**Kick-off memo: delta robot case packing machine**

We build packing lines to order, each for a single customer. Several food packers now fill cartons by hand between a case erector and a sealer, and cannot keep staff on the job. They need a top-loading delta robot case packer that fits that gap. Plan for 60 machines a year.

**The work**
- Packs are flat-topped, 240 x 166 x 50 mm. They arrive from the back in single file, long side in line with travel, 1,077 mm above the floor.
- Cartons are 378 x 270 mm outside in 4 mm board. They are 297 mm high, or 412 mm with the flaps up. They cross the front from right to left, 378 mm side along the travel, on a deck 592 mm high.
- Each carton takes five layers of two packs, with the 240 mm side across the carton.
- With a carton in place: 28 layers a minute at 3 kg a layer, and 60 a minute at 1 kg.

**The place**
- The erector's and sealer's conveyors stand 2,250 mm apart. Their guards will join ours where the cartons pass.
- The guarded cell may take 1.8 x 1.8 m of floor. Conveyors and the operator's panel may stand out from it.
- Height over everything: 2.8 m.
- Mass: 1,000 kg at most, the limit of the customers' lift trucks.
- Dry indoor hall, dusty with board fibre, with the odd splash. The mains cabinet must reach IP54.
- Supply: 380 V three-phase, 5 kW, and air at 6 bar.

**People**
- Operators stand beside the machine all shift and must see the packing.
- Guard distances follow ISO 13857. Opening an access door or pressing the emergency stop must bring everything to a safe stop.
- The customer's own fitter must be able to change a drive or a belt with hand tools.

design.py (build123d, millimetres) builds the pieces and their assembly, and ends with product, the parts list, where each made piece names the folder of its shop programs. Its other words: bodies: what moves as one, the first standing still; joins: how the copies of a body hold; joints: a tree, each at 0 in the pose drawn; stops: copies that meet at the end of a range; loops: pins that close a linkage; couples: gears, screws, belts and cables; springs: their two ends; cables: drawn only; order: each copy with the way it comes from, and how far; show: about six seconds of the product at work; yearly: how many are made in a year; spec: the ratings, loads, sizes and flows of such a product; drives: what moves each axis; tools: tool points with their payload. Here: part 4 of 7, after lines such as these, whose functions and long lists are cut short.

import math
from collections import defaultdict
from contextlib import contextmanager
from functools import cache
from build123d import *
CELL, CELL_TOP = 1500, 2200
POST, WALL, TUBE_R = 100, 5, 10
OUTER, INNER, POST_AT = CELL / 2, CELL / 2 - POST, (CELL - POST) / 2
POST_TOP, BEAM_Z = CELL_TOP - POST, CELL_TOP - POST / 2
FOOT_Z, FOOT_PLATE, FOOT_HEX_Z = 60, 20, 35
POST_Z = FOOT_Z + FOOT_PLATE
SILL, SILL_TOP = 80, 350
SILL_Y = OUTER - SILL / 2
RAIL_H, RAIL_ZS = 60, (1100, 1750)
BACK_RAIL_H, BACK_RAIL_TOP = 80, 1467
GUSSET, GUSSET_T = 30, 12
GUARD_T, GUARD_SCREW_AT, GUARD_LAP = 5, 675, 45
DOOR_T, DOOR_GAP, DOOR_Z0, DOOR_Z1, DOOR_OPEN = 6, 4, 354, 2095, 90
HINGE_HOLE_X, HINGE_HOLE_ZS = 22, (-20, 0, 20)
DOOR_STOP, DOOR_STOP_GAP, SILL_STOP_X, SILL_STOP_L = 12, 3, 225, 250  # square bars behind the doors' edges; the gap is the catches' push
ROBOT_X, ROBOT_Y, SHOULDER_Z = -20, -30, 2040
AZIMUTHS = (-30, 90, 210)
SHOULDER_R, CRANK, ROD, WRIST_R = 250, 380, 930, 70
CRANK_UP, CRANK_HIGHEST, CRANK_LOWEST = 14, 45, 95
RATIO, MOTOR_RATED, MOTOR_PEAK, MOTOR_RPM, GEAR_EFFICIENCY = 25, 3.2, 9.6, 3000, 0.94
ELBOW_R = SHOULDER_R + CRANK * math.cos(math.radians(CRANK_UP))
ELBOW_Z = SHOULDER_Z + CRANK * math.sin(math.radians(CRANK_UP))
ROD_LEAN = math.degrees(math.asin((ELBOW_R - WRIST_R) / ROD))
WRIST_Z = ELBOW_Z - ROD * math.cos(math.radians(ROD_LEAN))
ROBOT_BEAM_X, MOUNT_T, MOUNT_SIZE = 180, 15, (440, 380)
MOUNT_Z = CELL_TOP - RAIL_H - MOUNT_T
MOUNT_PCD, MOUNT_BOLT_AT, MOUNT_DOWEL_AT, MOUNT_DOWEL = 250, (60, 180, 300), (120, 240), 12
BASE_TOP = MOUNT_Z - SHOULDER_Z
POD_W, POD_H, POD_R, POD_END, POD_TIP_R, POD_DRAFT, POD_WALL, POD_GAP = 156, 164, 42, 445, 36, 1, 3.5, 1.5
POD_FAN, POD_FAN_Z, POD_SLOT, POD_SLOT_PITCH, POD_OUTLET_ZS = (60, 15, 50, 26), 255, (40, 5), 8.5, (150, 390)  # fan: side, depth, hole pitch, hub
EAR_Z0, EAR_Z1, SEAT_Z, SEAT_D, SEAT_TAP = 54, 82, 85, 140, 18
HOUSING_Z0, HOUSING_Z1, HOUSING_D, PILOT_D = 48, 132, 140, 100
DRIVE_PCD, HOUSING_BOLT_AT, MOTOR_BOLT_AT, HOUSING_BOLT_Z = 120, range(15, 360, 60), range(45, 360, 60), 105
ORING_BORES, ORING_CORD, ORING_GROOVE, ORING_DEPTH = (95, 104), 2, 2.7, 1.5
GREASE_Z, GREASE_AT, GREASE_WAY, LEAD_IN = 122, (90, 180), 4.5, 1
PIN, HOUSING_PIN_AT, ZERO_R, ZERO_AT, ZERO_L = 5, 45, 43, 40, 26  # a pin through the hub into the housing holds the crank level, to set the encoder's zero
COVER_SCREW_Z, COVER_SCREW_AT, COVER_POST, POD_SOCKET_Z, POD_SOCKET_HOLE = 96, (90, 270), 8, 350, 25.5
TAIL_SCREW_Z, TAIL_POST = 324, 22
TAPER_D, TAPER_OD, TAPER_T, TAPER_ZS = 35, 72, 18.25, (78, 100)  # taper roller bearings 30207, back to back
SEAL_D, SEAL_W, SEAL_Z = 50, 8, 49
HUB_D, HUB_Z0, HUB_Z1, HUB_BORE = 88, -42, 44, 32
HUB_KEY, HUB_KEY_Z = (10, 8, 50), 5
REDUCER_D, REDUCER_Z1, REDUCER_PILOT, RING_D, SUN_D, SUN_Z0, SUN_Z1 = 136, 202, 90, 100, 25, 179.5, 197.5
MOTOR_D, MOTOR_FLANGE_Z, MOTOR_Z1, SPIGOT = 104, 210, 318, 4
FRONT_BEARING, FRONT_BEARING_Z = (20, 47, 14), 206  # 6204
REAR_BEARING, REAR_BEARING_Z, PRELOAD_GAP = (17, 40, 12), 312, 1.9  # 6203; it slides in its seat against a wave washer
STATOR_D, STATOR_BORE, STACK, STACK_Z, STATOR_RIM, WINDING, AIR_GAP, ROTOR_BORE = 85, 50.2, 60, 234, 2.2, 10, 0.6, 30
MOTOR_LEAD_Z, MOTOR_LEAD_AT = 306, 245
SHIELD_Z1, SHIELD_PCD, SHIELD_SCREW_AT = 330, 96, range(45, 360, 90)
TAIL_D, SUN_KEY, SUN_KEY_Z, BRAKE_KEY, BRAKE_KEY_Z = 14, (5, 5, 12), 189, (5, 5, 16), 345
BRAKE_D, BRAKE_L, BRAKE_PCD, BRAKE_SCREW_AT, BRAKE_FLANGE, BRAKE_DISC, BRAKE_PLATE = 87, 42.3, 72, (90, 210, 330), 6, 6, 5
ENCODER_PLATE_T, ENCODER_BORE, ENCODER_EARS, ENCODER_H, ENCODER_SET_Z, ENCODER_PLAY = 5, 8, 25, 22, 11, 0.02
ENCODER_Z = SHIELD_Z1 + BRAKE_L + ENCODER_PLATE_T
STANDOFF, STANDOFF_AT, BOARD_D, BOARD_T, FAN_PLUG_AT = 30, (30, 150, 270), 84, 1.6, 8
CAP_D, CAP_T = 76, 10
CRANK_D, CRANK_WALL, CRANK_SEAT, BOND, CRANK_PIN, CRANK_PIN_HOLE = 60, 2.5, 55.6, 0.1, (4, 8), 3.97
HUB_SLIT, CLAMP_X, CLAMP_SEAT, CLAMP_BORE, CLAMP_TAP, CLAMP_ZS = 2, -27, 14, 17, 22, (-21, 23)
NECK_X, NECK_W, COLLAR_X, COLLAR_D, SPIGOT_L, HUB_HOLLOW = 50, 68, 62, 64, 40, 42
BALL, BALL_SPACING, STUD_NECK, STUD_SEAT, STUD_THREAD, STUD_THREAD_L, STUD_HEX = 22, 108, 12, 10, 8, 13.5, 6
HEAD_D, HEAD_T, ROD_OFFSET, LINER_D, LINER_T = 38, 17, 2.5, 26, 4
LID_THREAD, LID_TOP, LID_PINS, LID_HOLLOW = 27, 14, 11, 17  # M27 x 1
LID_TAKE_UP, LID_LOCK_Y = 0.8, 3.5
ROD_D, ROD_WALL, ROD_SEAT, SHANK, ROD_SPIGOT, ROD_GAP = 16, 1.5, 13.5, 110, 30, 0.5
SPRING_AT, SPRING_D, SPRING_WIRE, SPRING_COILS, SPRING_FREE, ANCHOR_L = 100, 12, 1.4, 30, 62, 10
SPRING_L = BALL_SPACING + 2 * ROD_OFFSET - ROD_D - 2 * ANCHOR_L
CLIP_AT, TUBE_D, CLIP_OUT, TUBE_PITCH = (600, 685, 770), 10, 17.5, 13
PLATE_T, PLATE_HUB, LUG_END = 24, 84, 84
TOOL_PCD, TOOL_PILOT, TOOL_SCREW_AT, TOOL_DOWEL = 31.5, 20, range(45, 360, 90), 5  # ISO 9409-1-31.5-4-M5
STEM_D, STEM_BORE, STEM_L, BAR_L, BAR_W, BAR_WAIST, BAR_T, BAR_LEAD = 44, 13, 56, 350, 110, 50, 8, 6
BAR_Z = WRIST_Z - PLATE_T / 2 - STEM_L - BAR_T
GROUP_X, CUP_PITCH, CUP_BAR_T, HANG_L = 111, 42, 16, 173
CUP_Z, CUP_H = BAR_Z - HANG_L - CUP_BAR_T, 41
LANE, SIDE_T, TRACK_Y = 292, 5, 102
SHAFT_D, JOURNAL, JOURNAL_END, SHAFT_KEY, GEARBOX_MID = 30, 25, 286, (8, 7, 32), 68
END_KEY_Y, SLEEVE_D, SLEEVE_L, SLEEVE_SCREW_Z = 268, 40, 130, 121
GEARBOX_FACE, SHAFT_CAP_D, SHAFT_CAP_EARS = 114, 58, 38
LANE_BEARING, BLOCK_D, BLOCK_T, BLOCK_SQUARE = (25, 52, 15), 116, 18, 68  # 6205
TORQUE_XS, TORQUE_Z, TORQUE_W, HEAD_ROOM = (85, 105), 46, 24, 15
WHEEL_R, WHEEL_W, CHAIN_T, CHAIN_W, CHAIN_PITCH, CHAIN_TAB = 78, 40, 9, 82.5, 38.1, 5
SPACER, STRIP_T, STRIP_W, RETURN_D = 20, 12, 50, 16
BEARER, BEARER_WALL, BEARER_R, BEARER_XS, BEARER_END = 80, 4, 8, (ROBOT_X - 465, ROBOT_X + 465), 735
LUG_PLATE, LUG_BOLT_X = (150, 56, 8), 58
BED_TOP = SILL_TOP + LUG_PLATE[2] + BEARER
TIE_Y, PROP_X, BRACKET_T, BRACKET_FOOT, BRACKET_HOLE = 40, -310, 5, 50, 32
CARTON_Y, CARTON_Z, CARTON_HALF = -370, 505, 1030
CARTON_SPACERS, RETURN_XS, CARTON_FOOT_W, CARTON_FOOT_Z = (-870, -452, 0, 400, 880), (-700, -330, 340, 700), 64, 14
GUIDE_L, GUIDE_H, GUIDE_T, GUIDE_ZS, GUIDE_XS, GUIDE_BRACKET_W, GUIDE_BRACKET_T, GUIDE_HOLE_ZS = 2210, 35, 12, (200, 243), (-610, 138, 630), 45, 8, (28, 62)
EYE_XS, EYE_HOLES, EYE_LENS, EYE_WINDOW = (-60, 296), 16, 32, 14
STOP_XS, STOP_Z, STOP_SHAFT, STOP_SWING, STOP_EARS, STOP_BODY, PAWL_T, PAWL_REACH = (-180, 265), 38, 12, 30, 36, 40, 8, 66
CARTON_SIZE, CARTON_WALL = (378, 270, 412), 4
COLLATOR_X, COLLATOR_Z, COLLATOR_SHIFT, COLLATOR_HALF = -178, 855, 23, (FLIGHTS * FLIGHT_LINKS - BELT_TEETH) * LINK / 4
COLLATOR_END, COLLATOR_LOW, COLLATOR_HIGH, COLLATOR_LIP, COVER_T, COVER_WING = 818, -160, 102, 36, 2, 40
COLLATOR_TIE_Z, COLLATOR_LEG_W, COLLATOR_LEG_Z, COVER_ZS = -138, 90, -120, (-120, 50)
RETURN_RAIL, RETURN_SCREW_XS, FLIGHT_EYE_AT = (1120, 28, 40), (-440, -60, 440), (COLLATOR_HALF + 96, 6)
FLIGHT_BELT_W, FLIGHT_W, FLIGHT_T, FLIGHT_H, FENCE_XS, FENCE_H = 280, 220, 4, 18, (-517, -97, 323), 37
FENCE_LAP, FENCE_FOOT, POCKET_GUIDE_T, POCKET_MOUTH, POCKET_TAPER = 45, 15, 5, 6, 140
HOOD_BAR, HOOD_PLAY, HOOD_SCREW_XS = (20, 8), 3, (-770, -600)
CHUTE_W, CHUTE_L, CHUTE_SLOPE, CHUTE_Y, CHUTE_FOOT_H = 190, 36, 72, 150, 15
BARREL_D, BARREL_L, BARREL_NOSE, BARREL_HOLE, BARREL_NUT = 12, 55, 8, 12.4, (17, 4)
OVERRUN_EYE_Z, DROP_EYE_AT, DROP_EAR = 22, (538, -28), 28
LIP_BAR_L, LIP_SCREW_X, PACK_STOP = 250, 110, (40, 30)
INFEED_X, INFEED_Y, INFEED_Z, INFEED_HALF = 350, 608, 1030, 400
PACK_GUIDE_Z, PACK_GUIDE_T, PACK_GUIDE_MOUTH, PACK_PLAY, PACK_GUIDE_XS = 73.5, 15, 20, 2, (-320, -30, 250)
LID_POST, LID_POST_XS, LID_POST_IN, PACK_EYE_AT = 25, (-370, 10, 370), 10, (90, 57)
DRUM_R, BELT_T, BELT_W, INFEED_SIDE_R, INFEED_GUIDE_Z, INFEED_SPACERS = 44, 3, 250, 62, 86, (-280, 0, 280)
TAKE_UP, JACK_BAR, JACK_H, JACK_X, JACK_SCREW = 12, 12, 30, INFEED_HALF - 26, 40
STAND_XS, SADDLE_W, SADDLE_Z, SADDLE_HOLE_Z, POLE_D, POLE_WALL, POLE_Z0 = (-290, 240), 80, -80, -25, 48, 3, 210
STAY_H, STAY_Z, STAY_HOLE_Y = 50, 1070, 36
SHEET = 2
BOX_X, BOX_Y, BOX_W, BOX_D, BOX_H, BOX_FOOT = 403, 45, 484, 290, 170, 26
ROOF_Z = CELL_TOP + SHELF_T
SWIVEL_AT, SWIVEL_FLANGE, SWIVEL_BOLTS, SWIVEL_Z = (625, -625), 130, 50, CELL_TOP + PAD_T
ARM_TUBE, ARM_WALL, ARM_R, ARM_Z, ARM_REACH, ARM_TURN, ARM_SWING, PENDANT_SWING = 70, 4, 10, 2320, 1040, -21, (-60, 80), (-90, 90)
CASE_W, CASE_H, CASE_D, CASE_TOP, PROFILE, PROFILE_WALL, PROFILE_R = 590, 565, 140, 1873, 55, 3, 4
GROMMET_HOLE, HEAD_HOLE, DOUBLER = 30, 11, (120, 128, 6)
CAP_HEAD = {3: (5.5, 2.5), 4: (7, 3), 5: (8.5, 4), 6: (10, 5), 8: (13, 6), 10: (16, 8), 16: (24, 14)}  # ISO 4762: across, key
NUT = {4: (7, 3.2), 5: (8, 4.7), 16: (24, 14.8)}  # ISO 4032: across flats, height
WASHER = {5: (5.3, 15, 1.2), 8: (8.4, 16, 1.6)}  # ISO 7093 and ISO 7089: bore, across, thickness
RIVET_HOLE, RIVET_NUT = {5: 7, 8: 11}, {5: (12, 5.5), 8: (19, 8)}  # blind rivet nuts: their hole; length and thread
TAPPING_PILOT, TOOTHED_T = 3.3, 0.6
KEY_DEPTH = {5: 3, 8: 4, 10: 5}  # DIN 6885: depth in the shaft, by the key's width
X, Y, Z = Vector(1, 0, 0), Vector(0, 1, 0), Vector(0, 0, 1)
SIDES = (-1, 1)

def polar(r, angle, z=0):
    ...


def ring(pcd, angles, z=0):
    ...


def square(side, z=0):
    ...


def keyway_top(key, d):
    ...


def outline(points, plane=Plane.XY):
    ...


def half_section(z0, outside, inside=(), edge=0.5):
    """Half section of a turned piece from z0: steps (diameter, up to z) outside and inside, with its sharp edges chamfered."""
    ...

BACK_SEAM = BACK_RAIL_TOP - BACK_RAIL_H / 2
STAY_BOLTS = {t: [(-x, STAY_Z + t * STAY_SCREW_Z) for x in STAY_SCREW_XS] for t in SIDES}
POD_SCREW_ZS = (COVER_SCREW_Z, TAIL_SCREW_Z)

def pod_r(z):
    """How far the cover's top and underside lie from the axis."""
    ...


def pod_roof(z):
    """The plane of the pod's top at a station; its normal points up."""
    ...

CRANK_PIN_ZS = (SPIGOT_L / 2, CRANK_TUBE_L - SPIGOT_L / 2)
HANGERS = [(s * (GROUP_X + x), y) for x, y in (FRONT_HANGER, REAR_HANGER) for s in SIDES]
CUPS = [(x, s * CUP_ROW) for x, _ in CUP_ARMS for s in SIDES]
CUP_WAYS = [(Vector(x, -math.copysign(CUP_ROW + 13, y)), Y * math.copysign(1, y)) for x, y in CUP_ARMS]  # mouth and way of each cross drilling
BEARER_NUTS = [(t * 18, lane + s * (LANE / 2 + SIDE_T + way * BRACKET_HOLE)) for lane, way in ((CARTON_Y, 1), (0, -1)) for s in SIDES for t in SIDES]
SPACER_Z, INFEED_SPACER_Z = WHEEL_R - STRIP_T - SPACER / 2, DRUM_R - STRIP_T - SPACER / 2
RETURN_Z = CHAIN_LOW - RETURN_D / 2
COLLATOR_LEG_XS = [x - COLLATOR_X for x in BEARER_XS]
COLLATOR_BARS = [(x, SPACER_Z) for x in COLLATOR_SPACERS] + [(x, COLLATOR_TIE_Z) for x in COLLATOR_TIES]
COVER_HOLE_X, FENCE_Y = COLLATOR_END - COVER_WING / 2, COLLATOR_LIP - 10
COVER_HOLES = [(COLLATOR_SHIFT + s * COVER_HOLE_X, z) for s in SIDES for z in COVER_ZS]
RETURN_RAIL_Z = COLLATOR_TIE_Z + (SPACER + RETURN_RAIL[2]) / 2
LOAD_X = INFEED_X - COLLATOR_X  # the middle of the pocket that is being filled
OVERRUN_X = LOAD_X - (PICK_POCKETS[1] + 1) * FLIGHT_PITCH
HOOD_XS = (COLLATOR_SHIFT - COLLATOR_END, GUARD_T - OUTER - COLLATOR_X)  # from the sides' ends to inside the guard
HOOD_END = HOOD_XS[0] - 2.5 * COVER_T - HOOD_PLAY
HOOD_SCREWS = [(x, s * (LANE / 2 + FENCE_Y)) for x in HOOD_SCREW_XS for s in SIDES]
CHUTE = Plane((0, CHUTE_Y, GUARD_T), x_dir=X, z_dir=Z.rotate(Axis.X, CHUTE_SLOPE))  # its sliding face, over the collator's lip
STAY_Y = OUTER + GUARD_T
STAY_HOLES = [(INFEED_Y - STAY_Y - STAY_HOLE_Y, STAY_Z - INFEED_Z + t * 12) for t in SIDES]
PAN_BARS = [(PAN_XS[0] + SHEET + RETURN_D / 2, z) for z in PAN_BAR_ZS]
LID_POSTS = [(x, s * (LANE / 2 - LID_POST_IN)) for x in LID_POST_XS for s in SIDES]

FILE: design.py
def make_toothed_washer():
    with BuildPart() as washer:
        with BuildSketch():
            Circle(5)
            Circle(2.65, mode=Mode.SUBTRACT)
            with PolarLocations(5, 8):
                Rectangle(1.8, 1.2, mode=Mode.SUBTRACT)
        extrude(amount=TOOTHED_T)
    return washer.part


def make_tapping_screw():
    with BuildPart() as screw:
        revolve(outline([(0, -9.5), (0.4, -9.5), (2.1, -6.1), (2.1, 0), (4, 0), (4, 2), (2.6, 3.5), (0, 3.5)], Plane.XZ), Axis.Z)
        with BuildSketch(Plane.XY.offset(3.5)):
            Rectangle(4.4, 0.9)
            Rectangle(0.9, 4.4)
        extrude(amount=-2, mode=Mode.SUBTRACT)
    return screw.part


def make_rivet_nut(m):
    length, threaded = RIVET_NUT[m]
    with BuildPart() as nut:
        revolve(half_section(-length, [(RIVET_HOLE[m], 0)], [(m, threaded - length), (1.12 * m, 0)], 0), Axis.Z)
    return nut.part


def make_grommet():
    with BuildPart() as grommet:
        revolve(half_section(-PROFILE_WALL - 2.2, [(GROMMET_HOLE + 2, -PROFILE_WALL), (GROMMET_HOLE, 0), (37, 2.2)], [(24, 2.2)]), Axis.Z)
    return grommet.part


def make_dowel(d, length):
    with BuildPart() as pin:
        revolve(half_section(0, [(d, length)], edge=0.1 * d), Axis.Z)
    return pin.part


def make_key(key):
    with BuildPart() as bar:
        with BuildSketch():
            SlotOverall(key[2], key[0])
        extrude(amount=key[1])
    return bar.part


def make_bearing_ring(bearing, outer):
    d, od, w = bearing
    race = d + 0.32 * (od - d)
    with BuildPart() as bearing_ring:
        revolve(half_section(0, [(od if outer else race, w)], [(race + 0.1 if outer else d, w)], 0.5), Axis.Z)
    return bearing_ring.part


# ================================================================ where every copy goes, in the order of assembly
PLACES, BODIES, JOINS, STEPS = defaultdict(list), defaultdict(list, frame=[]), [], [[]]
JOINTS, COUPLES, DRIVES, LOOPS, SPRINGS, STOPS, SCREWS = [], [], [], [], [], [], {}
SCREW_STANDARDS = {"Cap": "ISO4762", "Button": "ISO7380", "Countersunk": "ISO10642", "Hex": "ISO4017", "Set": "ISO4026"}
HERE = Location()


def point(frame, *p):
    return [round(v, 3) for v in (frame * Pos(*p)).position]


def heading(frame, way):
    return [round(v, 5) for v in (frame * Pos(way)).position - frame.position]


def facing(frame, way, *points):
    """Places at the points of a frame, with their z along way."""
    return [frame * Plane(tuple(p), z_dir=way).location for p in points]


def copy(piece, place, body):
    PLACES[piece].append(place)
    BODIES[body].append(f"{piece}-{len(PLACES[piece])}")
    return BODIES[body][-1]


def put(piece, places, body="frame", way=Z, travel=60, join=None, to=()):
    """Copies of a piece go in from way, as the piece itself sees it, and are joined to the copies in to."""
    names, steps = [], defaultdict(list)
    for place in places if isinstance(places, list) else [places]:
        names.append(copy(piece, place, body))
        steps[tuple(heading(place, way))].append(names[-1])
    STEPS[-1] += [{"put": group, "from": list(side), "travel": travel} for side, group in steps.items()]
    JOINS.extend([name, other, join] for name in names for other in to)
    return names


def put_unit(parts, way, travel=60):
    """The parts (piece, place, body) of one bought unit go in together."""
    names = [copy(*part) for part in parts]
    STEPS[-1].append({"put": names, "from": heading(parts[0][1], way), "travel": travel})
    return names


def by_path(*moves):
    """The last step takes these straight moves, from its place outward."""
    STEPS[-1][-1] = {"put": STEPS[-1][-1]["put"], "path": [[round(v, 3) for v in move] for move in moves]}


def screw(kind, m, length, places, body="frame", further=1):
    name = f"{kind} screw M{m}x{length}"
    SCREWS[name] = {"bought": f"{SCREW_STANDARDS[kind]} M{m}x{length}", "finish": "stainless steel"}
    return put(name, places, body, travel=length + further)


def joined(how, first, second):
    JOINS.extend([a, b, how] for a, b in zip(first, second))


@contextmanager
def aside(name, frame, way, travel):
    """What is put inside is built on the bench, and then goes in as one."""
    STEPS.append([])
    yield
    steps = STEPS.pop()
    STEPS[-1] += [{"group": name, "steps": steps}, {"put": ["@" + name], "from": heading(frame, way), "travel": travel}]


def hinge(name, on, moves, frame, span=None, **more):
    JOINTS.append({"name": name, "type": "hinge", "on": on, "moves": moves, "at": point(frame, 0, 0, 0), "axis": heading(frame, Z), **({"range": list(span)} if span else {}), **more})

def put_key(key, frame, d, z, body):
    return put("Key {}x{}x{}".format(*key), frame * Plane((d / 2 - KEY_DEPTH[key[0]], 0, z), x_dir=Z, z_dir=X).location, body, travel=10)


def put_bearing(size, place, body, way, travel=30):
    return put_unit([(f"Bearing {size} outer", place, "frame"), (f"Bearing {size} inner", place, body)], way, travel)


def put_rivet_nuts(m, places, walls, body="frame"):
    joined("crimp", put(f"Rivet nut M{m}", places, body, travel=RIVET_NUT[m][0] + 2), walls * len(places) if len(walls) == 1 else walls)


def put_earth_studs(places, sheet, body="frame"):
    """The places lie on the sheet's inner face, with x along the lug."""
    put("Earth stud", [place * Pos(0, 0, -SHEET) for place in places], body, -Z, 14, "press", sheet)


def put_earth_lugs(places, body="frame", nuts=True):
    for piece, z in (("Toothed washer", 0), ("Earth lug", TOOTHED_T), ("Nut M5", TOOTHED_T + 1))[: 2 + nuts]:
        put(piece, [place * Pos(0, 0, z) for place in places], body, travel=12)


def put_gland(places, wall, piece="Gland"):
    put(piece, places, travel=15)
    for place in places:
        put(f"{piece} nut", place * Pos(0, 0, -wall) * Rot(180, 0, 0), travel=30)


def put_photocell(piece, lane, s, x, z):
    """On a conveyor's side s, with its lens at (x, z)."""
    put(piece, lane * Pos(x, s * SIDE_OUT, z - EYE_LENS) * Rot(0, 0, 90 + 90 * s), way=-Y, travel=10)
    side_screws(lane, "Cap", 4, 10, [(x + t * EYE_HOLES, z - EYE_LENS) for t in SIDES], [s], 4)


def put_barrel_photocell(place, wall):
    """The place lies on the face that it looks out of."""
    put("Barrel photocell", place, way=-Z, travel=BARREL_L)
    put("Barrel nut", place, travel=BARREL_NOSE + 2)
    put("Barrel nut", place * Pos(0, 0, -wall) * Rot(180, 0, 0), travel=BARREL_L)


def put_gussets(y, middle, height, posts, rail):
    """Above and below both ends of a rail."""
    for s, one in zip(SIDES, posts):
        for t in SIDES:
            corner = Plane((s * INNER, y, middle + t * height / 2), x_dir=X * -s, z_dir=Y * (s * t))
            put("Gusset", corner.location * Pos(0, 0, -GUSSET_T / 2), way=Vector(1, 1), join="weld", to=[one, *rail])


def put_feet(places):
    for place in places:
        with aside(f"foot {len(PLACES['Foot stud']) + 1}", HERE, -Z, 110):
            put_unit([(piece, place * Pos(0, 0, FOOT_HEX_Z), "frame") for piece in ("Foot stud", "Foot base")], Z)
            put("Nut M16", place * Pos(0, 0, FOOT_Z - NUT[16][1]), travel=100)


ROBOT = Pos(ROBOT_X, ROBOT_Y, 0)
ARMS = [ROBOT * Rot(0, 0, a) for a in AZIMUTHS]
SHOULDERS = [arm * Pos(SHOULDER_R, 0, SHOULDER_Z) * Rot(-90, 0, 0) for arm in ARMS]
RODS = [arm * Pos(ELBOW_R, s * BALL_SPACING / 2, ELBOW_Z) * Rot(0, ROD_LEAN, 0) * Rot(0, 0, 90 - 90 * s) for arm in ARMS for s in SIDES]
CLIPPED_RODS = {0: 180, 5: 0}  # the two rods nearest the doors, and how their clips are turned
CARTON_LANE, COLLATOR_LANE = Pos(0, CARTON_Y, CARTON_Z), Pos(COLLATOR_X, 0, COLLATOR_Z)
INFEED_LANE = Pos(INFEED_X, INFEED_Y, INFEED_Z) * Rot(0, 0, -90)
CARTON_X = STOP_XS[0] - PAWL_REACH + CARTON_SIZE[0] / 2 + 0.5
CABINET, ROOF_BOX = Pos(0, INNER, BACK_RAIL_TOP), Pos(BOX_X, BOX_Y, ROOF_Z)
SWING = Pos(*SWIVEL_AT, 0) * Rot(0, 0, ARM_TURN)
PENDANT = Pos(*point(SWING, ARM_REACH, 0, CASE_TOP - CASE_H / 2))
CORNERS = [(s * POST_AT, t * POST_AT) for t in SIDES for s in SIDES]
SIDE_OUT = LANE / 2 + SIDE_T


def weld_cell():
    """MIG fillet and butt welds, all round each tube's end and dressed smooth; the cell is powder coated as one."""
    posts = [put(name, Pos(*at))[0] for name, at in zip(("Left door post", "Right door post", "Left back post", "Right back post"), CORNERS)]
    joined("weld", put("Foot plate", [Pos(*at, FOOT_Z) for at in CORNERS], way=-Z), posts)
    for t, pair in zip(SIDES, (posts[:2], posts[2:])):
        sill = put("Sill", Pos(0, t * SILL_Y, SILL_TOP - SILL / 2), way=Y * t, travel=120, join="weld", to=pair)
        put_gussets(t * SILL_Y, SILL_TOP - SILL / 2, SILL, pair, sill)
    rail = put("Back rail", Pos(0, POST_AT, BACK_SEAM), way=Y, travel=120, join="weld", to=posts[2:])
    put_gussets(POST_AT, BACK_SEAM, BACK_RAIL_H, posts[2:], rail)
    for s, pair in zip(SIDES, (posts[::2], posts[1::2])):
        put("Rail", [Pos(s * POST_AT, 0, z) * Rot(0, 0, 90 * s) for z in RAIL_ZS], way=-Y, travel=120, join="weld", to=pair)
    beams = []
    for k, under in enumerate(((0, 1), (1, 3), (3, 2), (2, 0))):
        beams += put("Top beam" if k else "Header beam", Rot(0, 0, 90 * k) * Pos(0, -POST_AT, BEAM_Z), travel=120, join="weld", to=[posts[i] for i in under])
    joined("weld", beams, beams[1:] + beams[:1])
    behind = DOOR_T + DOOR_STOP_GAP + DOOR_STOP / 2 - OUTER
    for s, one in zip(SIDES, posts):
        corner = Plane((s * INNER, -SILL_Y, POST_TOP), x_dir=X * -s, z_dir=Y * -s)
        put("Gusset", corner.location * Pos(0, 0, -GUSSET_T / 2), way=Vector(1, 1), join="weld", to=[one, beams[0]])
        put("Post stop", Pos(s * (INNER - DOOR_STOP / 2), behind, (DOOR_Z0 + DOOR_Z1) / 2), way=-Y, join="weld", to=[one])
        for z, member in ((SILL_TOP + DOOR_STOP / 2, "Sill-1"), (POST_TOP - DOOR_STOP / 2, beams[0])):
            put("Sill stop", Pos(s * SILL_STOP_X, behind, z) * Rot(0, 90, 0), way=-Y, join="weld", to=[member])
    bridges = put("Bridge rail", [Pos(ROBOT_X + s * ROBOT_BEAM_X, 0, CELL_TOP - RAIL_H / 2) * Rot(0, 0, 90) for s in SIDES], travel=120, join="weld", to=beams[::2])
    put("Mounting plate", ROBOT * Pos(0, 0, MOUNT_Z), way=-Z, join="weld", to=bridges)
    put("Blower shelf", Pos(0, 0, CELL_TOP), join="weld", to=[beams[3], bridges[0]])
    put("Box shelf", Pos(0, 0, CELL_TOP), join="weld", to=[beams[1], bridges[1]])
    put("Swivel pad", Pos(*SWIVEL_AT, CELL_TOP), join="weld", to=beams[:2])
    put_feet([Pos(*at) for at in CORNERS])


def build_shoulder(n, at):
    """One drive on its ear of the base: output bearings, reducer, motor, brake, encoder, board and pod top."""
    crank, rotor, turned = f"crank {n}", f"rotor {n}", at * Rot(0, 0, -CRANK_UP)
    put("Dowel 5x12", at * Pos(polar(DRIVE_PCD / 2, HOUSING_PIN_AT, SEAT_Z - 7)), travel=15, join="press", to=["Base-1"])
    with aside(f"output {n}", at, Z, 60):
        housing = put("Bearing housing", at)
        for a in GREASE_AT:
            screw("Set", 8, 10, facing(at, polar(1, a), polar(HOUSING_D / 2, a, GREASE_Z)))
        cones = []
        for place in (at * Pos(0, 0, TAPER_ZS[0]) * Rot(180, 0, 0), at * Pos(0, 0, TAPER_ZS[1])):
            cup, cone = put_unit([("Taper cup", place, "frame"), ("Taper cone", place, crank)], Z, 50)
            joined("press", [cup], housing)
            cones.append(cone)
        shaft = put("Output shaft", turned, crank, -Z, 120, "press", cones)
        put("Lock nut", turned * Pos(0, 0, TAPER_ZS[1] + TAPER_T), crank, travel=40)
        put("Output seal", at * Pos(0, 0, SEAL_Z), way=-Z, travel=110, join="press", to=housing)
    screw("Cap", 8, 35, facing(at, Z, *ring(DRIVE_PCD, HOUSING_BOLT_AT, HOUSING_BOLT_Z)))
    with aside(f"reducer {n}", at, Z, 40):  # its carrier is pushed cold onto the spline; it is filled with food-grade NLGI 00 grease once the motor is on
        carrier = put_unit([("Reducer ring", at, "frame"), ("Reducer carrier", turned, crank)], Z, 40)[1]
        put("O-ring", at * Pos(0, 0, HOUSING_Z1 + ORING_DEPTH - ORING_CORD / 2), way=-Z, travel=10)
    put("Motor O-ring", at * Pos(0, 0, REDUCER_Z1 - ORING_DEPTH + ORING_CORD / 2), travel=10)
    with aside(f"motor {n}", at, Z, 40):
        case = put("Motor housing", at)
        stack = put_unit([(piece, at * Pos(0, 0, STACK_Z), "frame") for piece in ("Stator stack", "Stator windings")], Z, 110)[0]
        with aside(f"rotor shaft {n}", at, Z, 150):  # both bearings are pressed on by their inner rings; the housing is warmed to 100 C, and the rotor drops in
            spindle = put("Rotor shaft", at, rotor)
            front = put_bearing(6204, at * Pos(0, 0, FRONT_BEARING_Z), rotor, -Z, 45)
            magnets = put("Rotor", at * Pos(0, 0, STACK_Z), rotor, travel=180, join="glue", to=spindle)
            rear = put_bearing(6203, at * Pos(0, 0, REAR_BEARING_Z), rotor, Z, 90)
        put("Bearing spring", at * Pos(0, 0, REAR_BEARING_Z + REAR_BEARING[2]), travel=80)
        put("End shield", at, travel=100)
        put("Motor seal", at * Pos(0, 0, FRONT_BEARING_Z - 0.5) * Rot(180, 0, 0), travel=30, join="press", to=case)
        joined("press", [*front, rear[1]], case + spindle * 2)
        joined("glue", [stack], case)
        screw("Cap", 4, 20, facing(at, Z, *ring(SHIELD_PCD, SHIELD_SCREW_AT, SHIELD_Z1)))
        put("Motor connector", at * Plane(polar(MOTOR_D / 2, MOTOR_LEAD_AT, MOTOR_LEAD_Z), x_dir=Z, z_dir=polar(1, MOTOR_LEAD_AT)).location, travel=10)
        joined("press", put_key(SUN_KEY, at, TAIL_D, SUN_KEY_Z, rotor) + put_key(BRAKE_KEY, at, TAIL_D, BRAKE_KEY_Z, rotor), spindle * 2)
        sun = put("Reducer sun", at, rotor, -Z, 25, "press", spindle)[0]
        put_unit([(piece, at * Pos(0, 0, SHIELD_Z1), body) for piece, body in (("Brake body", "frame"), ("Brake plate", "frame"), ("Brake disc", rotor))], Z, 70)
        put("Encoder plate", at * Pos(0, 0, ENCODER_Z - ENCODER_PLATE_T), travel=30)
        screw("Cap", 4, 55, facing(at, Z, *ring(BRAKE_PCD, BRAKE_SCREW_AT, ENCODER_Z)))
        put_unit([("Encoder body", at * Pos(0, 0, ENCODER_Z), "frame"), ("Encoder hub", at * Pos(0, 0, ENCODER_Z), rotor)], Z, 25)
        screw("Set", 3, 3, facing(at, X, ((ENCODER_BORE - ENCODER_PLAY) / 2 + 3, 0, ENCODER_Z + ENCODER_SET_Z)), rotor, 15)
        screw("Cap", 3, 8, facing(at, Z, *ring(2 * ENCODER_EARS, (0, 180), ENCODER_Z + 4)))
        put("Standoff", facing(at, Z, *ring(BRAKE_PCD, STANDOFF_AT, ENCODER_Z)), travel=10)
        put("Joint board", at * Pos(0, 0, ENCODER_Z + STANDOFF), travel=10)
        screw("Cap", 3, 8, facing(at, Z, *ring(BRAKE_PCD, STANDOFF_AT, ENCODER_Z + STANDOFF + BOARD_T)))
    screw("Cap", 6, 90, facing(at, Z, *ring(DRIVE_PCD, MOTOR_BOLT_AT, MOTOR_FLANGE_Z)))
    for a in COVER_SCREW_AT:
        put("Cover post", facing(at, polar(1, a), polar(HOUSING_D / 2, a, COVER_SCREW_Z)), travel=10)
        put("Tail post", facing(at, polar(1, a), polar(MOTOR_D / 2, a, TAIL_SCREW_Z)), travel=10)
    socket, grille = (at * pod_roof(z).location for z in (POD_SOCKET_Z, POD_FAN_Z))
    with aside(f"pod {n}", at, Vector(0, -1, 0.1), 60):
        put("Pod top", at)
        put("Pod socket", socket, travel=20)
        put("Gland nut", socket * Pos(0, 0, -POD_WALL) * Rot(180, 0, 0), travel=40)
        # The fan blows 15 m3/h onto the motor: 100 W of losses warm the housing by about 35 K.
        fan = grille * Pos(0, 0, -POD_WALL - POD_FAN[1]) * Rot(0, 0, 180)
        put_unit([("Pod fan frame", fan, "frame"), ("Pod fan rotor", fan, f"pod fan {n}")], -Z, 30)
        screw("Button", 4, 25, facing(grille, Z, *square(POD_FAN[2])))
        put("Nut M4", facing(fan, -Z, *square(POD_FAN[2])), travel=15)
    hinge(f"pod fan {n}", "frame", f"pod fan {n}", fan)  # its own motor runs whenever the 24 V are on
    screw("Button", 5, 10, facing(at, -Y, *[(0, -pod_r(z - 4), z) for z in POD_SCREW_ZS]))
    JOINS.append([*put_key(HUB_KEY, turned, HUB_BORE, HUB_KEY_Z, crank), *shaft, "press"])
    hinge(f"J{n}", "frame", crank, at, (CRANK_UP - CRANK_HIGHEST, CRANK_UP + CRANK_LOWEST))
    hinge(f"motor {n}", "frame", rotor, at * Pos(0, 0, STACK_Z))
    COUPLES.append({"follows": f"motor {n}", "drive": f"J{n}", "ratio": RATIO, "between": [sun, carrier], "unit": True})
    DRIVES.append({"joint": f"J{n}", "by": [stack, *magnets], "rated": round(MOTOR_RATED * RATIO * GEAR_EFFICIENCY), "peak": round(MOTOR_PEAK * RATIO * GEAR_EFFICIENCY), "speed": MOTOR_RPM * 6 / RATIO, "brake": True})


def hang_robot():
    base_at = ARMS[0] * Pos(0, 0, SHOULDER_Z)
    with aside("robot", HERE, -Z, 200):
        base = put("Base", base_at)
        put("Dowel 12x28", facing(base_at, Z, *ring(MOUNT_PCD, MOUNT_DOWEL_AT, BASE_TOP - 15)), travel=20, join="press", to=base)
        for n, at in enumerate(SHOULDERS, 1):
            build_shoulder(n, at)
    screw("Cap", 16, 40, facing(base_at, Z, *ring(MOUNT_PCD, MOUNT_BOLT_AT, BASE_TOP + MOUNT_T)))
    for n, at in enumerate(SHOULDERS, 1):
        crank, turned = f"crank {n}", at * Rot(0, 0, -CRANK_UP)
        with aside(f"crank arm {n}", at, -Z, 90):
            hub = put("Crank hub", turned, crank)
            tube = put("Crank tube", turned * Pos(COLLAR_X, 0, 0) * Rot(0, 90, 0), crank, join="glue", to=hub)
            tip = put("Crank tip", turned * Plane((CRANK, 0, 0), x_dir=Y, z_dir=X).location, crank, join="glue", to=tube)
            pins = put("Dowel 4x8", [turned * Pos(COLLAR_X + x, 0, CRANK_D / 2 - CRANK_PIN[1]) for x in CRANK_PIN_ZS], crank, travel=12)
            joined("press", pins, hub + tip)
        joined("clamp", hub, [f"Output shaft-{n}"])
        cap = turned * Pos(0, 0, HUB_Z0) * Rot(180, 0, 0)
        put("Crank cap", cap, crank, travel=10)
        screw("Countersunk", 10, 30, cap * Pos(0, 0, CAP_T - 0.1), crank)
        seats = facing(turned, Y, *[(CLAMP_X, CLAMP_SEAT, z) for z in CLAMP_ZS])
        put("Clamp washer", seats, crank, travel=35)
        screw("Cap", 8, 35, [seat * Pos(0, 0, WASHER[8][2]) for seat in seats], crank)
        # The first pod lies under the roof box's shelf. Each plug is held by its threaded coupling ring
        put("Pod plug" if n > 1 else "Pod angle plug", at * pod_roof(POD_SOCKET_Z).location, travel=12, join="press", to=[f"Pod socket-{n}"])
        if n == 1:
            by_path(Vector(*heading(at, pod_roof(0).z_dir)) * 12, Vector(*heading(at, Z)) * 200)
        put("Pod cover", at, way=Vector(0, 1, 0.1), travel=150)
        screw("Button", 5, 10, facing(at, Y, *[(0, pod_r(z - 4), z) for z in POD_SCREW_ZS]))


def hang_rods():
    swing = {"tilt": [-35, 35], "lean": [-35, 35], "turn": [-120, 120]}
    for k, at in enumerate(RODS):
        rod, crank, axis = f"rod {k + 1}", f"crank {k // 2 + 1}", at * Pos(0, ROD_OFFSET, 0)
        balls = [at * Pos(0, 0, z) * Rot(-90, 0, 0) for z in (0, -ROD)]
        heads = [axis, axis * Pos(0, 0, -ROD) * Rot(0, 180, 0)]
        with aside(f"rod set {k + 1}", at, Y, STUD_SEAT + STUD_THREAD_L + 4):  # each stud is screwed in by a key through its open rod end
            tube = put("Rod tube", axis * Pos(0, 0, SHANK + ROD_GAP - ROD), rod)
            for s in CLIP_AT[::-1] if k in CLIPPED_RODS else ():
                put("Tube clip", axis * Pos(0, 0, -s) * Rot(0, 0, CLIPPED_RODS[k]), rod, travel=s, join="glue", to=tube)
            ends = put("Rod end", heads, rod, travel=40, join="glue", to=tube)
            put("Spring anchor", [axis * Pos(0, -ROD_D / 2, z) * Rot(90, 0, 0) for z in (-SPRING_AT, SPRING_AT - ROD)], rod, travel=10)
            joined("press", put("Ball liner", balls, rod, travel=20), ends)
            put("Ball stud", balls[0], crank, travel=75)
            put("Ball stud", balls[1], "plate", travel=75)
        if k == 0:
            put("Moving plate", ROBOT * Pos(0, 0, WRIST_Z), "plate", -Vector(*heading(at, Y)), 30)
            JOINTS.append({"name": "wrist", "type": "ball", "on": rod, "moves": "plate", "at": point(at, 0, 0, -ROD), "axis": heading(at, Y), "range": swing})
        else:
            LOOPS.append({"between": [rod, "plate"], "type": "ball", "at": point(at, 0, 0, -ROD), "axis": heading(at, Y)})
        put("Ball lid", balls, rod, travel=20)
        screw("Set", 3, 5, [head * Pos(0, LID_LOCK_Y, LID_THREAD / 2 + 5) for head in heads], rod)
        JOINTS.insert(len(JOINTS) - (k == 0), {"name": f"elbow {k + 1}", "type": "ball", "on": crank, "moves": rod, "at": point(at, 0, 0, 0), "axis": heading(at, Y), "range": swing})
        for z in (-SPRING_AT, SPRING_AT - ROD) if k % 2 else ():
            start = axis * Pos(0, -ROD_D / 2 - ANCHOR_L, z) * Rot(90, 0, 0)
            spring = put("Rod spring", start, rod, X, 15)
            SPRINGS.append({"copy": spring[0], "from": [rod, point(start, 0, 0, 0)], "to": [f"rod {k}", point(start, 0, 0, SPRING_L)]})


def fit_head():
    bar = ROBOT * Pos(0, 0, BAR_Z)
    put("Dowel 5x12", ROBOT * Pos(TOOL_PCD / 2, 0, WRIST_Z - PLATE_T / 2 - 5), "plate", -Z, 15, "press", ["Moving plate-1"])
    put("Tool stem", bar * Pos(0, 0, BAR_T), "plate", -Z, 20)
    with aside("head", HERE, -Z, 20):
        put("Gripper bar", bar, "plate")
        for piece, spots in (("Front hanger", HANGERS[:2]), ("Rear hanger", HANGERS[2:])):
            put(piece, [bar * Pos(x, y, -HANG_L) for x, y in spots], "plate", -Z, 20)
        screw("Cap", 6, 20, facing(bar, Z, *[(x, y, BAR_T) for x, y in HANGERS]), "plate")
        for s in SIDES:
            group = ROBOT * Pos(s * GROUP_X, 0, CUP_Z)
            put("Cup bar", group * Pos(0, 0, CUP_BAR_T / 2), "plate", -Z, 20)
            for mouth, way in CUP_WAYS:
                screw("Set", 6, 6, facing(group, -way, mouth + Z * (CUP_BAR_T / 2)), "plate")
            put("Tube fitting", [group * Pos(k * CUP_PITCH, 0, CUP_BAR_T) for k in (-1, 0, 1)], "plate", travel=10)
        screw("Cap", 6, 30, facing(ROBOT, -Z, *[(x, y, CUP_Z) for x, y in HANGERS]), "plate")
        for s in SIDES:
            for x, y in CUPS:
                put_unit([(piece, ROBOT * Pos(s * GROUP_X + x, y, CUP_Z), "plate") for piece in ("Cup fitting", "Cup")], -Z, 12)
    screw("Cap", 5, 80, facing(bar, -Z, *ring(TOOL_PCD, TOOL_SCREW_AT)), "plate")


def fit_bed():
    seats = {s: facing(HERE, Z, *[(x + t * LUG_BOLT_X, s * SILL_Y, SILL_TOP) for x in BEARER_XS for t in SIDES]) for s in SIDES}
    for s, sill in zip(SIDES, ("Sill-1", "Sill-2")):
        put_rivet_nuts(8, seats[s], [sill])
    with aside("bed", HERE, -Y, CELL):
        bearers = put("Bearer", [Pos(x, 0, BED_TOP - BEARER / 2) for x in BEARER_XS])
        tie = put("Bed tie", Pos(BEARER_XS[0] + BEARER / 2, TIE_Y, BED_TOP - BEARER / 2) * Rot(0, 90, 0), way=-X, travel=100, join="weld", to=bearers)
        for x, bearer in zip(BEARER_XS, bearers):
            put("Bearer cap", [Pos(x, s * BEARER_END, BED_TOP - BEARER / 2) * Rot(-90 * s, 0, 0) for s in SIDES], join="weld", to=[bearer])
            put("Bearer lug", [Pos(x, s * SILL_Y, SILL_TOP) for s in SIDES], way=-Z, join="weld", to=[bearer])
        leg = put("Bed leg", Pos(PROP_X, TIE_Y, POST_Z), way=-Z, join="weld", to=tie)
        put("Leg plate", Pos(PROP_X, TIE_Y, FOOT_Z), way=-Z, join="weld", to=leg)
        for x, bearer in zip(BEARER_XS, bearers):
            put_rivet_nuts(8, facing(Pos(x, 0, BED_TOP), Z, *BEARER_NUTS), [bearer])
    by_path(Z * SILL_TOP, -Y * (CELL + POST))
    for s in SIDES:
        put("Washer M8", [seat * Pos(0, 0, LUG_PLATE[2]) for seat in seats[s]], travel=10)
        screw("Cap", 8, 30, [seat * Pos(0, 0, LUG_PLATE[2] + WASHER[8][2]) for seat in seats[s]])
    put_feet([Pos(PROP_X, TIE_Y)])


def side_screws(lane, kind, m, length, points, sides=SIDES, out=0):
    for s in sides:
        screw(kind, m, length, facing(lane, Y * s, *[(x, s * (SIDE_OUT + out), z) for x, z in points]))


def build_lane(name, lane, half, sides, bars, belts, strip, wheel, motor, motor_turn=0, between=lambda: None, on_side=lambda s: None, returns=()):
    """A conveyor from its near side to its far side: bars, drive shaft, idlers, gearmotor, wear strips and belts. motor: its pieces, N m and rpm."""
    drive, tail = (lane * Pos(s * half, 0, 0) * Rot(-90, 0, 0) for s in SIDES)
    body, drums, inner = f"{name} shaft", wheel == "Drive drum", []

    def side(s):
        with aside(f"{name} side {s}", lane, Y * s, 160):
            at = drive * Pos(0, 0, s * LANE / 2) * Rot(0, 90 + 90 * s, 0) * Rot(0, 0, 45 * (s > 0))
            block_ = put("Bearing block", at)
            rings = put_bearing(6205, at, body, -Z)
            joined("press", rings[:1], block_)
            inner.append(rings[1])
            plate = put(sides[s > 0], lane * Pos(0, s * LANE / 2, 0), way=Y * s, travel=10)
            if drums:
                put("Jack block", lane * Pos(JACK_X, s * (SIDE_OUT + JACK_BAR / 2), 0), way=Y * s, travel=10, join="weld", to=plate)
            screw("Button", 8, 20, facing(at, -Z, *square(BLOCK_SQUARE, -SIDE_T)))
            on_side(s)

    def bolt(s):
        for m, length, points in ((8, 20, bars), (10, 20, [(half, 0)]), (6, 16, returns)):
            if points:
                side_screws(lane, "Cap" if drums and m == 10 else "Button", m, length, points, [s])
        if drums:
            y = s * (SIDE_OUT + JACK_BAR / 2)
            put("Nut M5", facing(lane, -X, (JACK_X - JACK_BAR / 2, y, 0)), travel=10)
            screw("Hex", 5, JACK_SCREW, facing(lane, -X, (half - CAP_HEAD[10][0] / 2 - JACK_SCREW, y, 0)))

    side(-1)
    put("Cross bar", [lane * Pos(x, 0, z) for x, z in bars], way=Y, travel=10)
    with aside(f"{name} drive shaft", drive, Z, 30):
        shaft = put("Drive shaft", drive, body)
        joined("press", [put_key(SHAFT_KEY, drive, SHAFT_D, s * TRACK_Y, body)[0] for s in SIDES], shaft * 2)
        if drums:
            wheels = put(wheel, drive, body, -Z, 290)
            screw("Set", 8, 10, facing(drive, Y, (0, SHAFT_D / 2 + 10, TRACK_Y)), body)
        else:
            seats = [drive * Pos(0, 0, s * TRACK_Y) * Rot(90 - 90 * s, 0, 0) for s in SIDES]
            wheels = put(wheel, seats, body, travel=210)
            screw("Set", 8, 10, [facing(seat, Y, (0, SHAFT_D / 2 + 10, -0.75 * WHEEL_W))[0] for seat in seats], body)
    with aside(f"{name} idlers", tail, Z, 10):
        put("Idler axle", tail)
        if drums:
            idlers = put("Idler drum", tail, f"{name} idler 1", travel=300)
        else:
            put("Idler sleeve", tail * Pos(0, 0, WHEEL_W / 2 + 0.3 - TRACK_Y), travel=240)
            idlers = [put("Idler wheel", tail * Pos(0, 0, s * TRACK_Y) * Rot(90 - 90 * s, 0, 0), f"{name} idler {k}", travel=80)[0] for k, s in enumerate(SIDES, 1)]
    between()
    bolt(-1)
    top = [(x, z + SPACER / 2) for x, z in bars if z > 0]
    put(strip, [lane * Pos(0, s * TRACK_Y, top[0][1]) for s in SIDES], travel=30)
    screw("Countersunk", 6, 20, facing(lane, Z, *[(x, s * TRACK_Y, z + STRIP_T - 0.48) for x, z in top for s in SIDES]))
    loops = put(belts[0], [lane * Pos(0, y, 0) for y in belts[1:]], way=Y, travel=LANE + 10)
    if len(loops) > 1:
        STEPS[-1][-1] = {"put": loops, "in_place": "wound"}
    side(1)
    joined("press", inner, shaft * 2)
    bolt(1)
    flange = drive * Pos(0, 0, SIDE_OUT + BRACKET_T)
    (case, sleeve, *more), torque, rpm = motor
    turned = flange * Rot(0, 0, motor_turn)
    with aside(f"{name} gearmotor", drive, Z, SLEEVE_L + 10):
        gearbox = put_unit([(case, turned, "frame"), (sleeve, flange, body), *[(piece, turned, "frame") for piece in more]], Z, 10)[:2]
        put("Torque arm", drive * Pos(0, 0, SIDE_OUT), way=-Z, travel=10)
        screw("Button", 8, 20, facing(flange, -Z, *square(BLOCK_SQUARE, -BRACKET_T)))
    side_screws(lane, "Button", 5, 10, [(x - half, TORQUE_Z) for x in TORQUE_XS], [1], BRACKET_T)
    put_key(SHAFT_KEY, drive, JOURNAL, END_KEY_Y, body)
    by_path(Vector(*heading(lane, Y)) * 50)
    for way, r in ((X, keyway_top(SHAFT_KEY, JOURNAL) - 0.3), (-Y, JOURNAL / 2)):  # one on the key, one on the shaft
        screw("Set", 6, 8, facing(drive, way, way * (r + 8) + Z * (SIDE_OUT + BRACKET_T + SLEEVE_SCREW_Z)), body)
    put("Shaft cap", turned, travel=25)
    screw("Button", 4, 10, facing(turned, Z, *[(0, s * SHAFT_CAP_EARS, GEARBOX_FACE + 3) for s in SIDES]))
    hinge(name, "frame", body, drive)
    DRIVES.append({"joint": name, "by": gearbox, "rated": torque, "peak": 2 * torque, "speed": 6 * rpm, "brake": False})
    for k, (idler, driver, belt) in enumerate(zip(idlers, wheels, loops * 2), 1):
        hinge(f"{name} idler {k}", "frame", f"{name} idler {k}", tail)
        COUPLES.append({"follows": f"{name} idler {k}", "drive": name, "between": [idler, driver], "belt": belt})


def fit_collator():
    def return_rail(s):
        put("Return rail", COLLATOR_LANE * Pos(0, s * LANE / 2, RETURN_RAIL_Z) * Rot(90 - 90 * s, 0, 0), way=-Y, travel=10)
        side_screws(COLLATOR_LANE, "Button", 6, 20, [(x, RETURN_RAIL_Z) for x in RETURN_SCREW_XS], [s])

    feet = [Pos(x, s * SIDE_OUT, BED_TOP) * Rot(0, 0, 90 - 90 * s) for x in BEARER_XS for s in SIDES]
    put("Collator leg", feet, travel=10)
    screw("Cap", 8, 25, [place for foot in feet for place in facing(foot, Z, *[(s * 18, -BRACKET_HOLE, BRACKET_T) for s in SIDES])])
    with aside("collator", HERE, Z, 60):
        build_lane("collating belt", COLLATOR_LANE, COLLATOR_HALF, ("Collator front side", "Collator back side"), COLLATOR_BARS, ("Flight belt", 0), "Collator strip", "Belt sprocket",
                   (("Collator gearmotor", "Collator sleeve", "Collator encoder"), 30, 93), on_side=return_rail)
        put_photocell("Flight sensor", COLLATOR_LANE, 1, *FLIGHT_EYE_AT)
        put("Collator cover", [COLLATOR_LANE * Pos(COLLATOR_SHIFT, 0, 0) * Rot(0, 0, turn) for turn in (0, 180)], way=X)
        side_screws(COLLATOR_LANE, "Button", 5, 8, COVER_HOLES, out=COVER_T)
        lips = COLLATOR_LANE * Pos(0, 0, COLLATOR_HIGH)
        put("Hood bar", [lips * Pos(0, s * (LANE / 2 + FENCE_Y), 0) for s in SIDES], travel=10)
        with aside("hood", HERE, -X, HOOD_XS[1] - HOOD_END + 10):
            put("Hood pan", COLLATOR_LANE, way=X, travel=10, join="weld", to=put("Collator hood", COLLATOR_LANE))
        screw("Button", 5, 16, facing(lips, Z, *[(*p, HOOD_BAR[1] + SHEET) for p in HOOD_SCREWS]))
        for s in SIDES:
            put("Pocket guide", lips * Pos(0, s * LANE / 2, POCKET_GUIDE_T / 2) * Rot(90 - 90 * s, 0, 0), way=Z * s, travel=10)
        screw("Button", 5, 10, facing(lips, Z, *[(x, -LANE / 2 - FENCE_Y, POCKET_GUIDE_T) for x in FENCE_XS]))
        fence = lips * Pos(0, LANE / 2, POCKET_GUIDE_T)
        put("Fence", fence, travel=10)
        screw("Button", 5, 12, facing(fence, Z, *[(x, FENCE_Y, SHEET) for x in FENCE_XS]))
        put_barrel_photocell(fence * Pos(OVERRUN_X, FENCE_Y - FENCE_FOOT - SHEET / 2, OVERRUN_EYE_Z) * Rot(90, 0, 0), SHEET)
    side_screws(COLLATOR_LANE, "Button", 5, 10, [(x + s * 18, COLLATOR_LEG_Z) for x in COLLATOR_LEG_XS for s in SIDES], out=BRACKET_T)
    load = COLLATOR_LANE * Pos(LOAD_X, 0, COLLATOR_HIGH)
    put("Pack stop", load, travel=10)
    screw("Cap", 5, 35, facing(load, Z, *[(s * LIP_SCREW_X, -LANE / 2 - FENCE_Y, PACK_STOP[1]) for s in SIDES]))
    with aside("chute", HERE, Z, 10):
        put("Chute", load * CHUTE.location, travel=10, join="glue", to=put("Chute foot", load))
    screw("Cap", 5, 20, facing(load, Z, *[(s * LIP_SCREW_X, LANE / 2 + FENCE_Y, CHUTE_FOOT_H) for s in SIDES]))

def fit_carton_lane():
    lane = CARTON_LANE
    stops = [(f"stop {n}", lane * Pos(x, 0, STOP_Z) * Rot(0, turn, 0), turn) for n, (x, turn) in enumerate(zip(STOP_XS, (0, -STOP_SWING)), 1)]
    returns = [(x, RETURN_Z + 1) for x in RETURN_XS]

    def pawls():
        put("Return bar", [lane * Pos(x, 0, z) for x, z in returns], way=Y, travel=10)
        for name, at, turn in stops:
            with aside(f"{name} pawl", lane, Y, 70):
                shaft = put("Stop shaft", at, name)
                put("Stop pawl", at, name, Y, 170, "weld", shaft)

    with aside("carton lane", HERE, Z, 60):
        build_lane("carton chain", lane, CARTON_HALF, ("Carton front side", "Carton back side"), [(x, SPACER_Z) for x in CARTON_SPACERS], ("Slat chain", -TRACK_Y, TRACK_Y), "Carton strip",
                   "Sprocket", (("Gearmotor", "Gearmotor sleeve"), 30, 35), between=pawls, returns=returns)
        for (name, at, turn), x in zip(stops, STOP_XS):
            face = lane * Pos(x, -SIDE_OUT, STOP_Z) * Rot(90, 0, 0)
            put("Stop bush", facing(lane, Y, (x, SIDE_OUT, STOP_Z)), travel=12, join="press", to=["Carton back side-1"])
            actuator = put_unit([("Stop actuator", face, "frame"), ("Stop rotor", face, name)], Z)
            screw("Cap", 5, 12, facing(face, Z, *[(s * STOP_EARS, 0, 6) for s in SIDES]))
            screw("Set", 5, 6, facing(face, -Y, (0, -STOP_SHAFT / 2 - 6, STOP_BODY + 7)), name)
            hinge(name, "frame", name, lane * Pos(x, 0, STOP_Z) * Rot(-90, 0, 0), (-STOP_SWING - turn, -turn))
            DRIVES.append({"joint": name, "by": actuator, "rated": 5, "peak": 5, "speed": 180, "brake": False})
        for s, piece, z in zip(SIDES, ("Front guide bracket", "Back guide bracket"), GUIDE_ZS):
            put(piece, [lane * Pos(x, s * SIDE_OUT, 0) * Rot(0, 0, 90 - 90 * s) for x in GUIDE_XS], way=Y, travel=10)
            side_screws(lane, "Button", 5, 14, [(x, h) for x in GUIDE_XS for h in GUIDE_HOLE_ZS], [s], GUIDE_BRACKET_T)
            put("Guide rail", lane * Pos(0, s * (SIDE_OUT - GUIDE_T / 2), z) * Rot(90 - 90 * s, 0, 0), way=Z * s, travel=40)
            side_screws(lane, "Button", 5, 16, [(x, z) for x in GUIDE_XS], [s], GUIDE_BRACKET_T)
        for x in EYE_XS:
            put_photocell("Photocell", lane, -1, x, GUIDE_ZS[0] + EYE_LENS)
        feet = [Pos(x, CARTON_Y + s * SIDE_OUT, BED_TOP) * Rot(0, 0, 90 - 90 * s) for x in BEARER_XS for s in SIDES]
        put("Carton foot", feet, way=Y, travel=10)
        side_screws(lane, "Button", 5, 10, [(x + s * 18, CARTON_FOOT_Z) for x in BEARER_XS for s in SIDES], out=BRACKET_T)
    screw("Hex", 8, 25, [place for foot in feet for place in facing(foot, Z, *[(s * 18, BRACKET_HOLE, BRACKET_T) for s in SIDES])])
    put("Carton", Pos(CARTON_X, CARTON_Y, CARTON_Z + WHEEL_R + CHAIN_T), travel=200, join="rests", to=["Slat chain-1", "Slat chain-2"])


def fit_infeed():
    lane = INFEED_LANE

    def pan():
        with aside("infeed pan", lane, Y, 10):
            put("Return bar", [lane * Pos(x, 0, z) for x, z in PAN_BARS], way=X, travel=20, join="weld", to=put("Infeed pan", lane))

    for n, x in enumerate(STAND_XS[::-1], 1):
        floor = Pos(*point(lane, x, 0, -INFEED_Z))
        bipod = put("Bipod", floor, way=Y, travel=100)
        with aside(f"stand {n}", HERE, Z, 130):
            pole = put("Pole", floor * Pos(0, 0, POLE_Z0), join="clamp", to=bipod)
            put("Saddle", lane * Pos(x, 0, 0), join="weld", to=pole)
        by_path(Z * (BED_TOP - POLE_Z0 + 10), Y * OUTER)
    with aside("infeed", HERE, Z, 60):
        build_lane("infeed belt", lane, INFEED_HALF, ("Infeed left side", "Infeed right side"), [(x, INFEED_SPACER_Z) for x in INFEED_SPACERS], ("Infeed belt", 0), "Infeed strip", "Drive drum",
                   (("Infeed gearmotor", "Infeed sleeve"), 16, 187), 90, between=pan, returns=PAN_BARS)
        put_photocell("Photocell", lane, 1, *PACK_EYE_AT)
        put_barrel_photocell(lane * Pos(DROP_EYE_AT[0], LANE / 2, DROP_EYE_AT[1]) * Rot(90, 0, 0), SIDE_T)
        for s in SIDES:
            put("Pack guide", lane * Pos(0, s * LANE / 2, PACK_GUIDE_Z) * Rot(90 - 90 * s, 0, 0), way=Z * s, travel=30)
        side_screws(lane, "Button", 5, 16, [(x, PACK_GUIDE_Z) for x in PACK_GUIDE_XS])
        lid = lane * Pos(0, 0, PACK_GUIDE_Z + PACK_GUIDE_T / 2 + LID_POST)
        put("Lid post", [lid * Pos(*p, -LID_POST) for p in LID_POSTS], travel=10)
        put("Infeed lid", lid, travel=10)
        screw("Button", 5, 10, [lid * Pos(*p, GUARD_T) for p in LID_POSTS])
    by_path(Y * 20, Z * 60, Y * OUTER)
    side_screws(lane, "Button", 5, 10, [(x + s * 18, SADDLE_HOLE_Z) for x in STAND_XS for s in SIDES], out=BRACKET_T)


def fit_stay():
    put("Stay spacer", Pos(-POST_AT, OUTER, STAY_Z) * Rot(-90, 0, 0), travel=10)
    put("Infeed stay", Pos(0, 0, STAY_Z), way=Vector(-1, 1), travel=20)
    side_screws(INFEED_LANE, "Button", 5, 10, STAY_HOLES, [-1], BRACKET_T)
    screw("Button", 5, 16, facing(HERE, Y, *[(s * HINGE_HOLE_X - POST_AT, STAY_Y + BRACKET_T, STAY_Z) for s in SIDES]))
    bolts = [(-x, OUTER, z) for t in SIDES for x, z in STAY_BOLTS[t]]
    screw("Button", 5, 20, [place * Pos(0, 0, GUARD_T + BRACKET_T) for place in facing(HERE, Y, *bolts)])
    put("Washer M5", facing(HERE, -Y, *bolts), travel=12)
    put("Nut M5", [place * Pos(0, 0, WASHER[5][2]) for place in facing(HERE, -Y, *bolts)], travel=12)
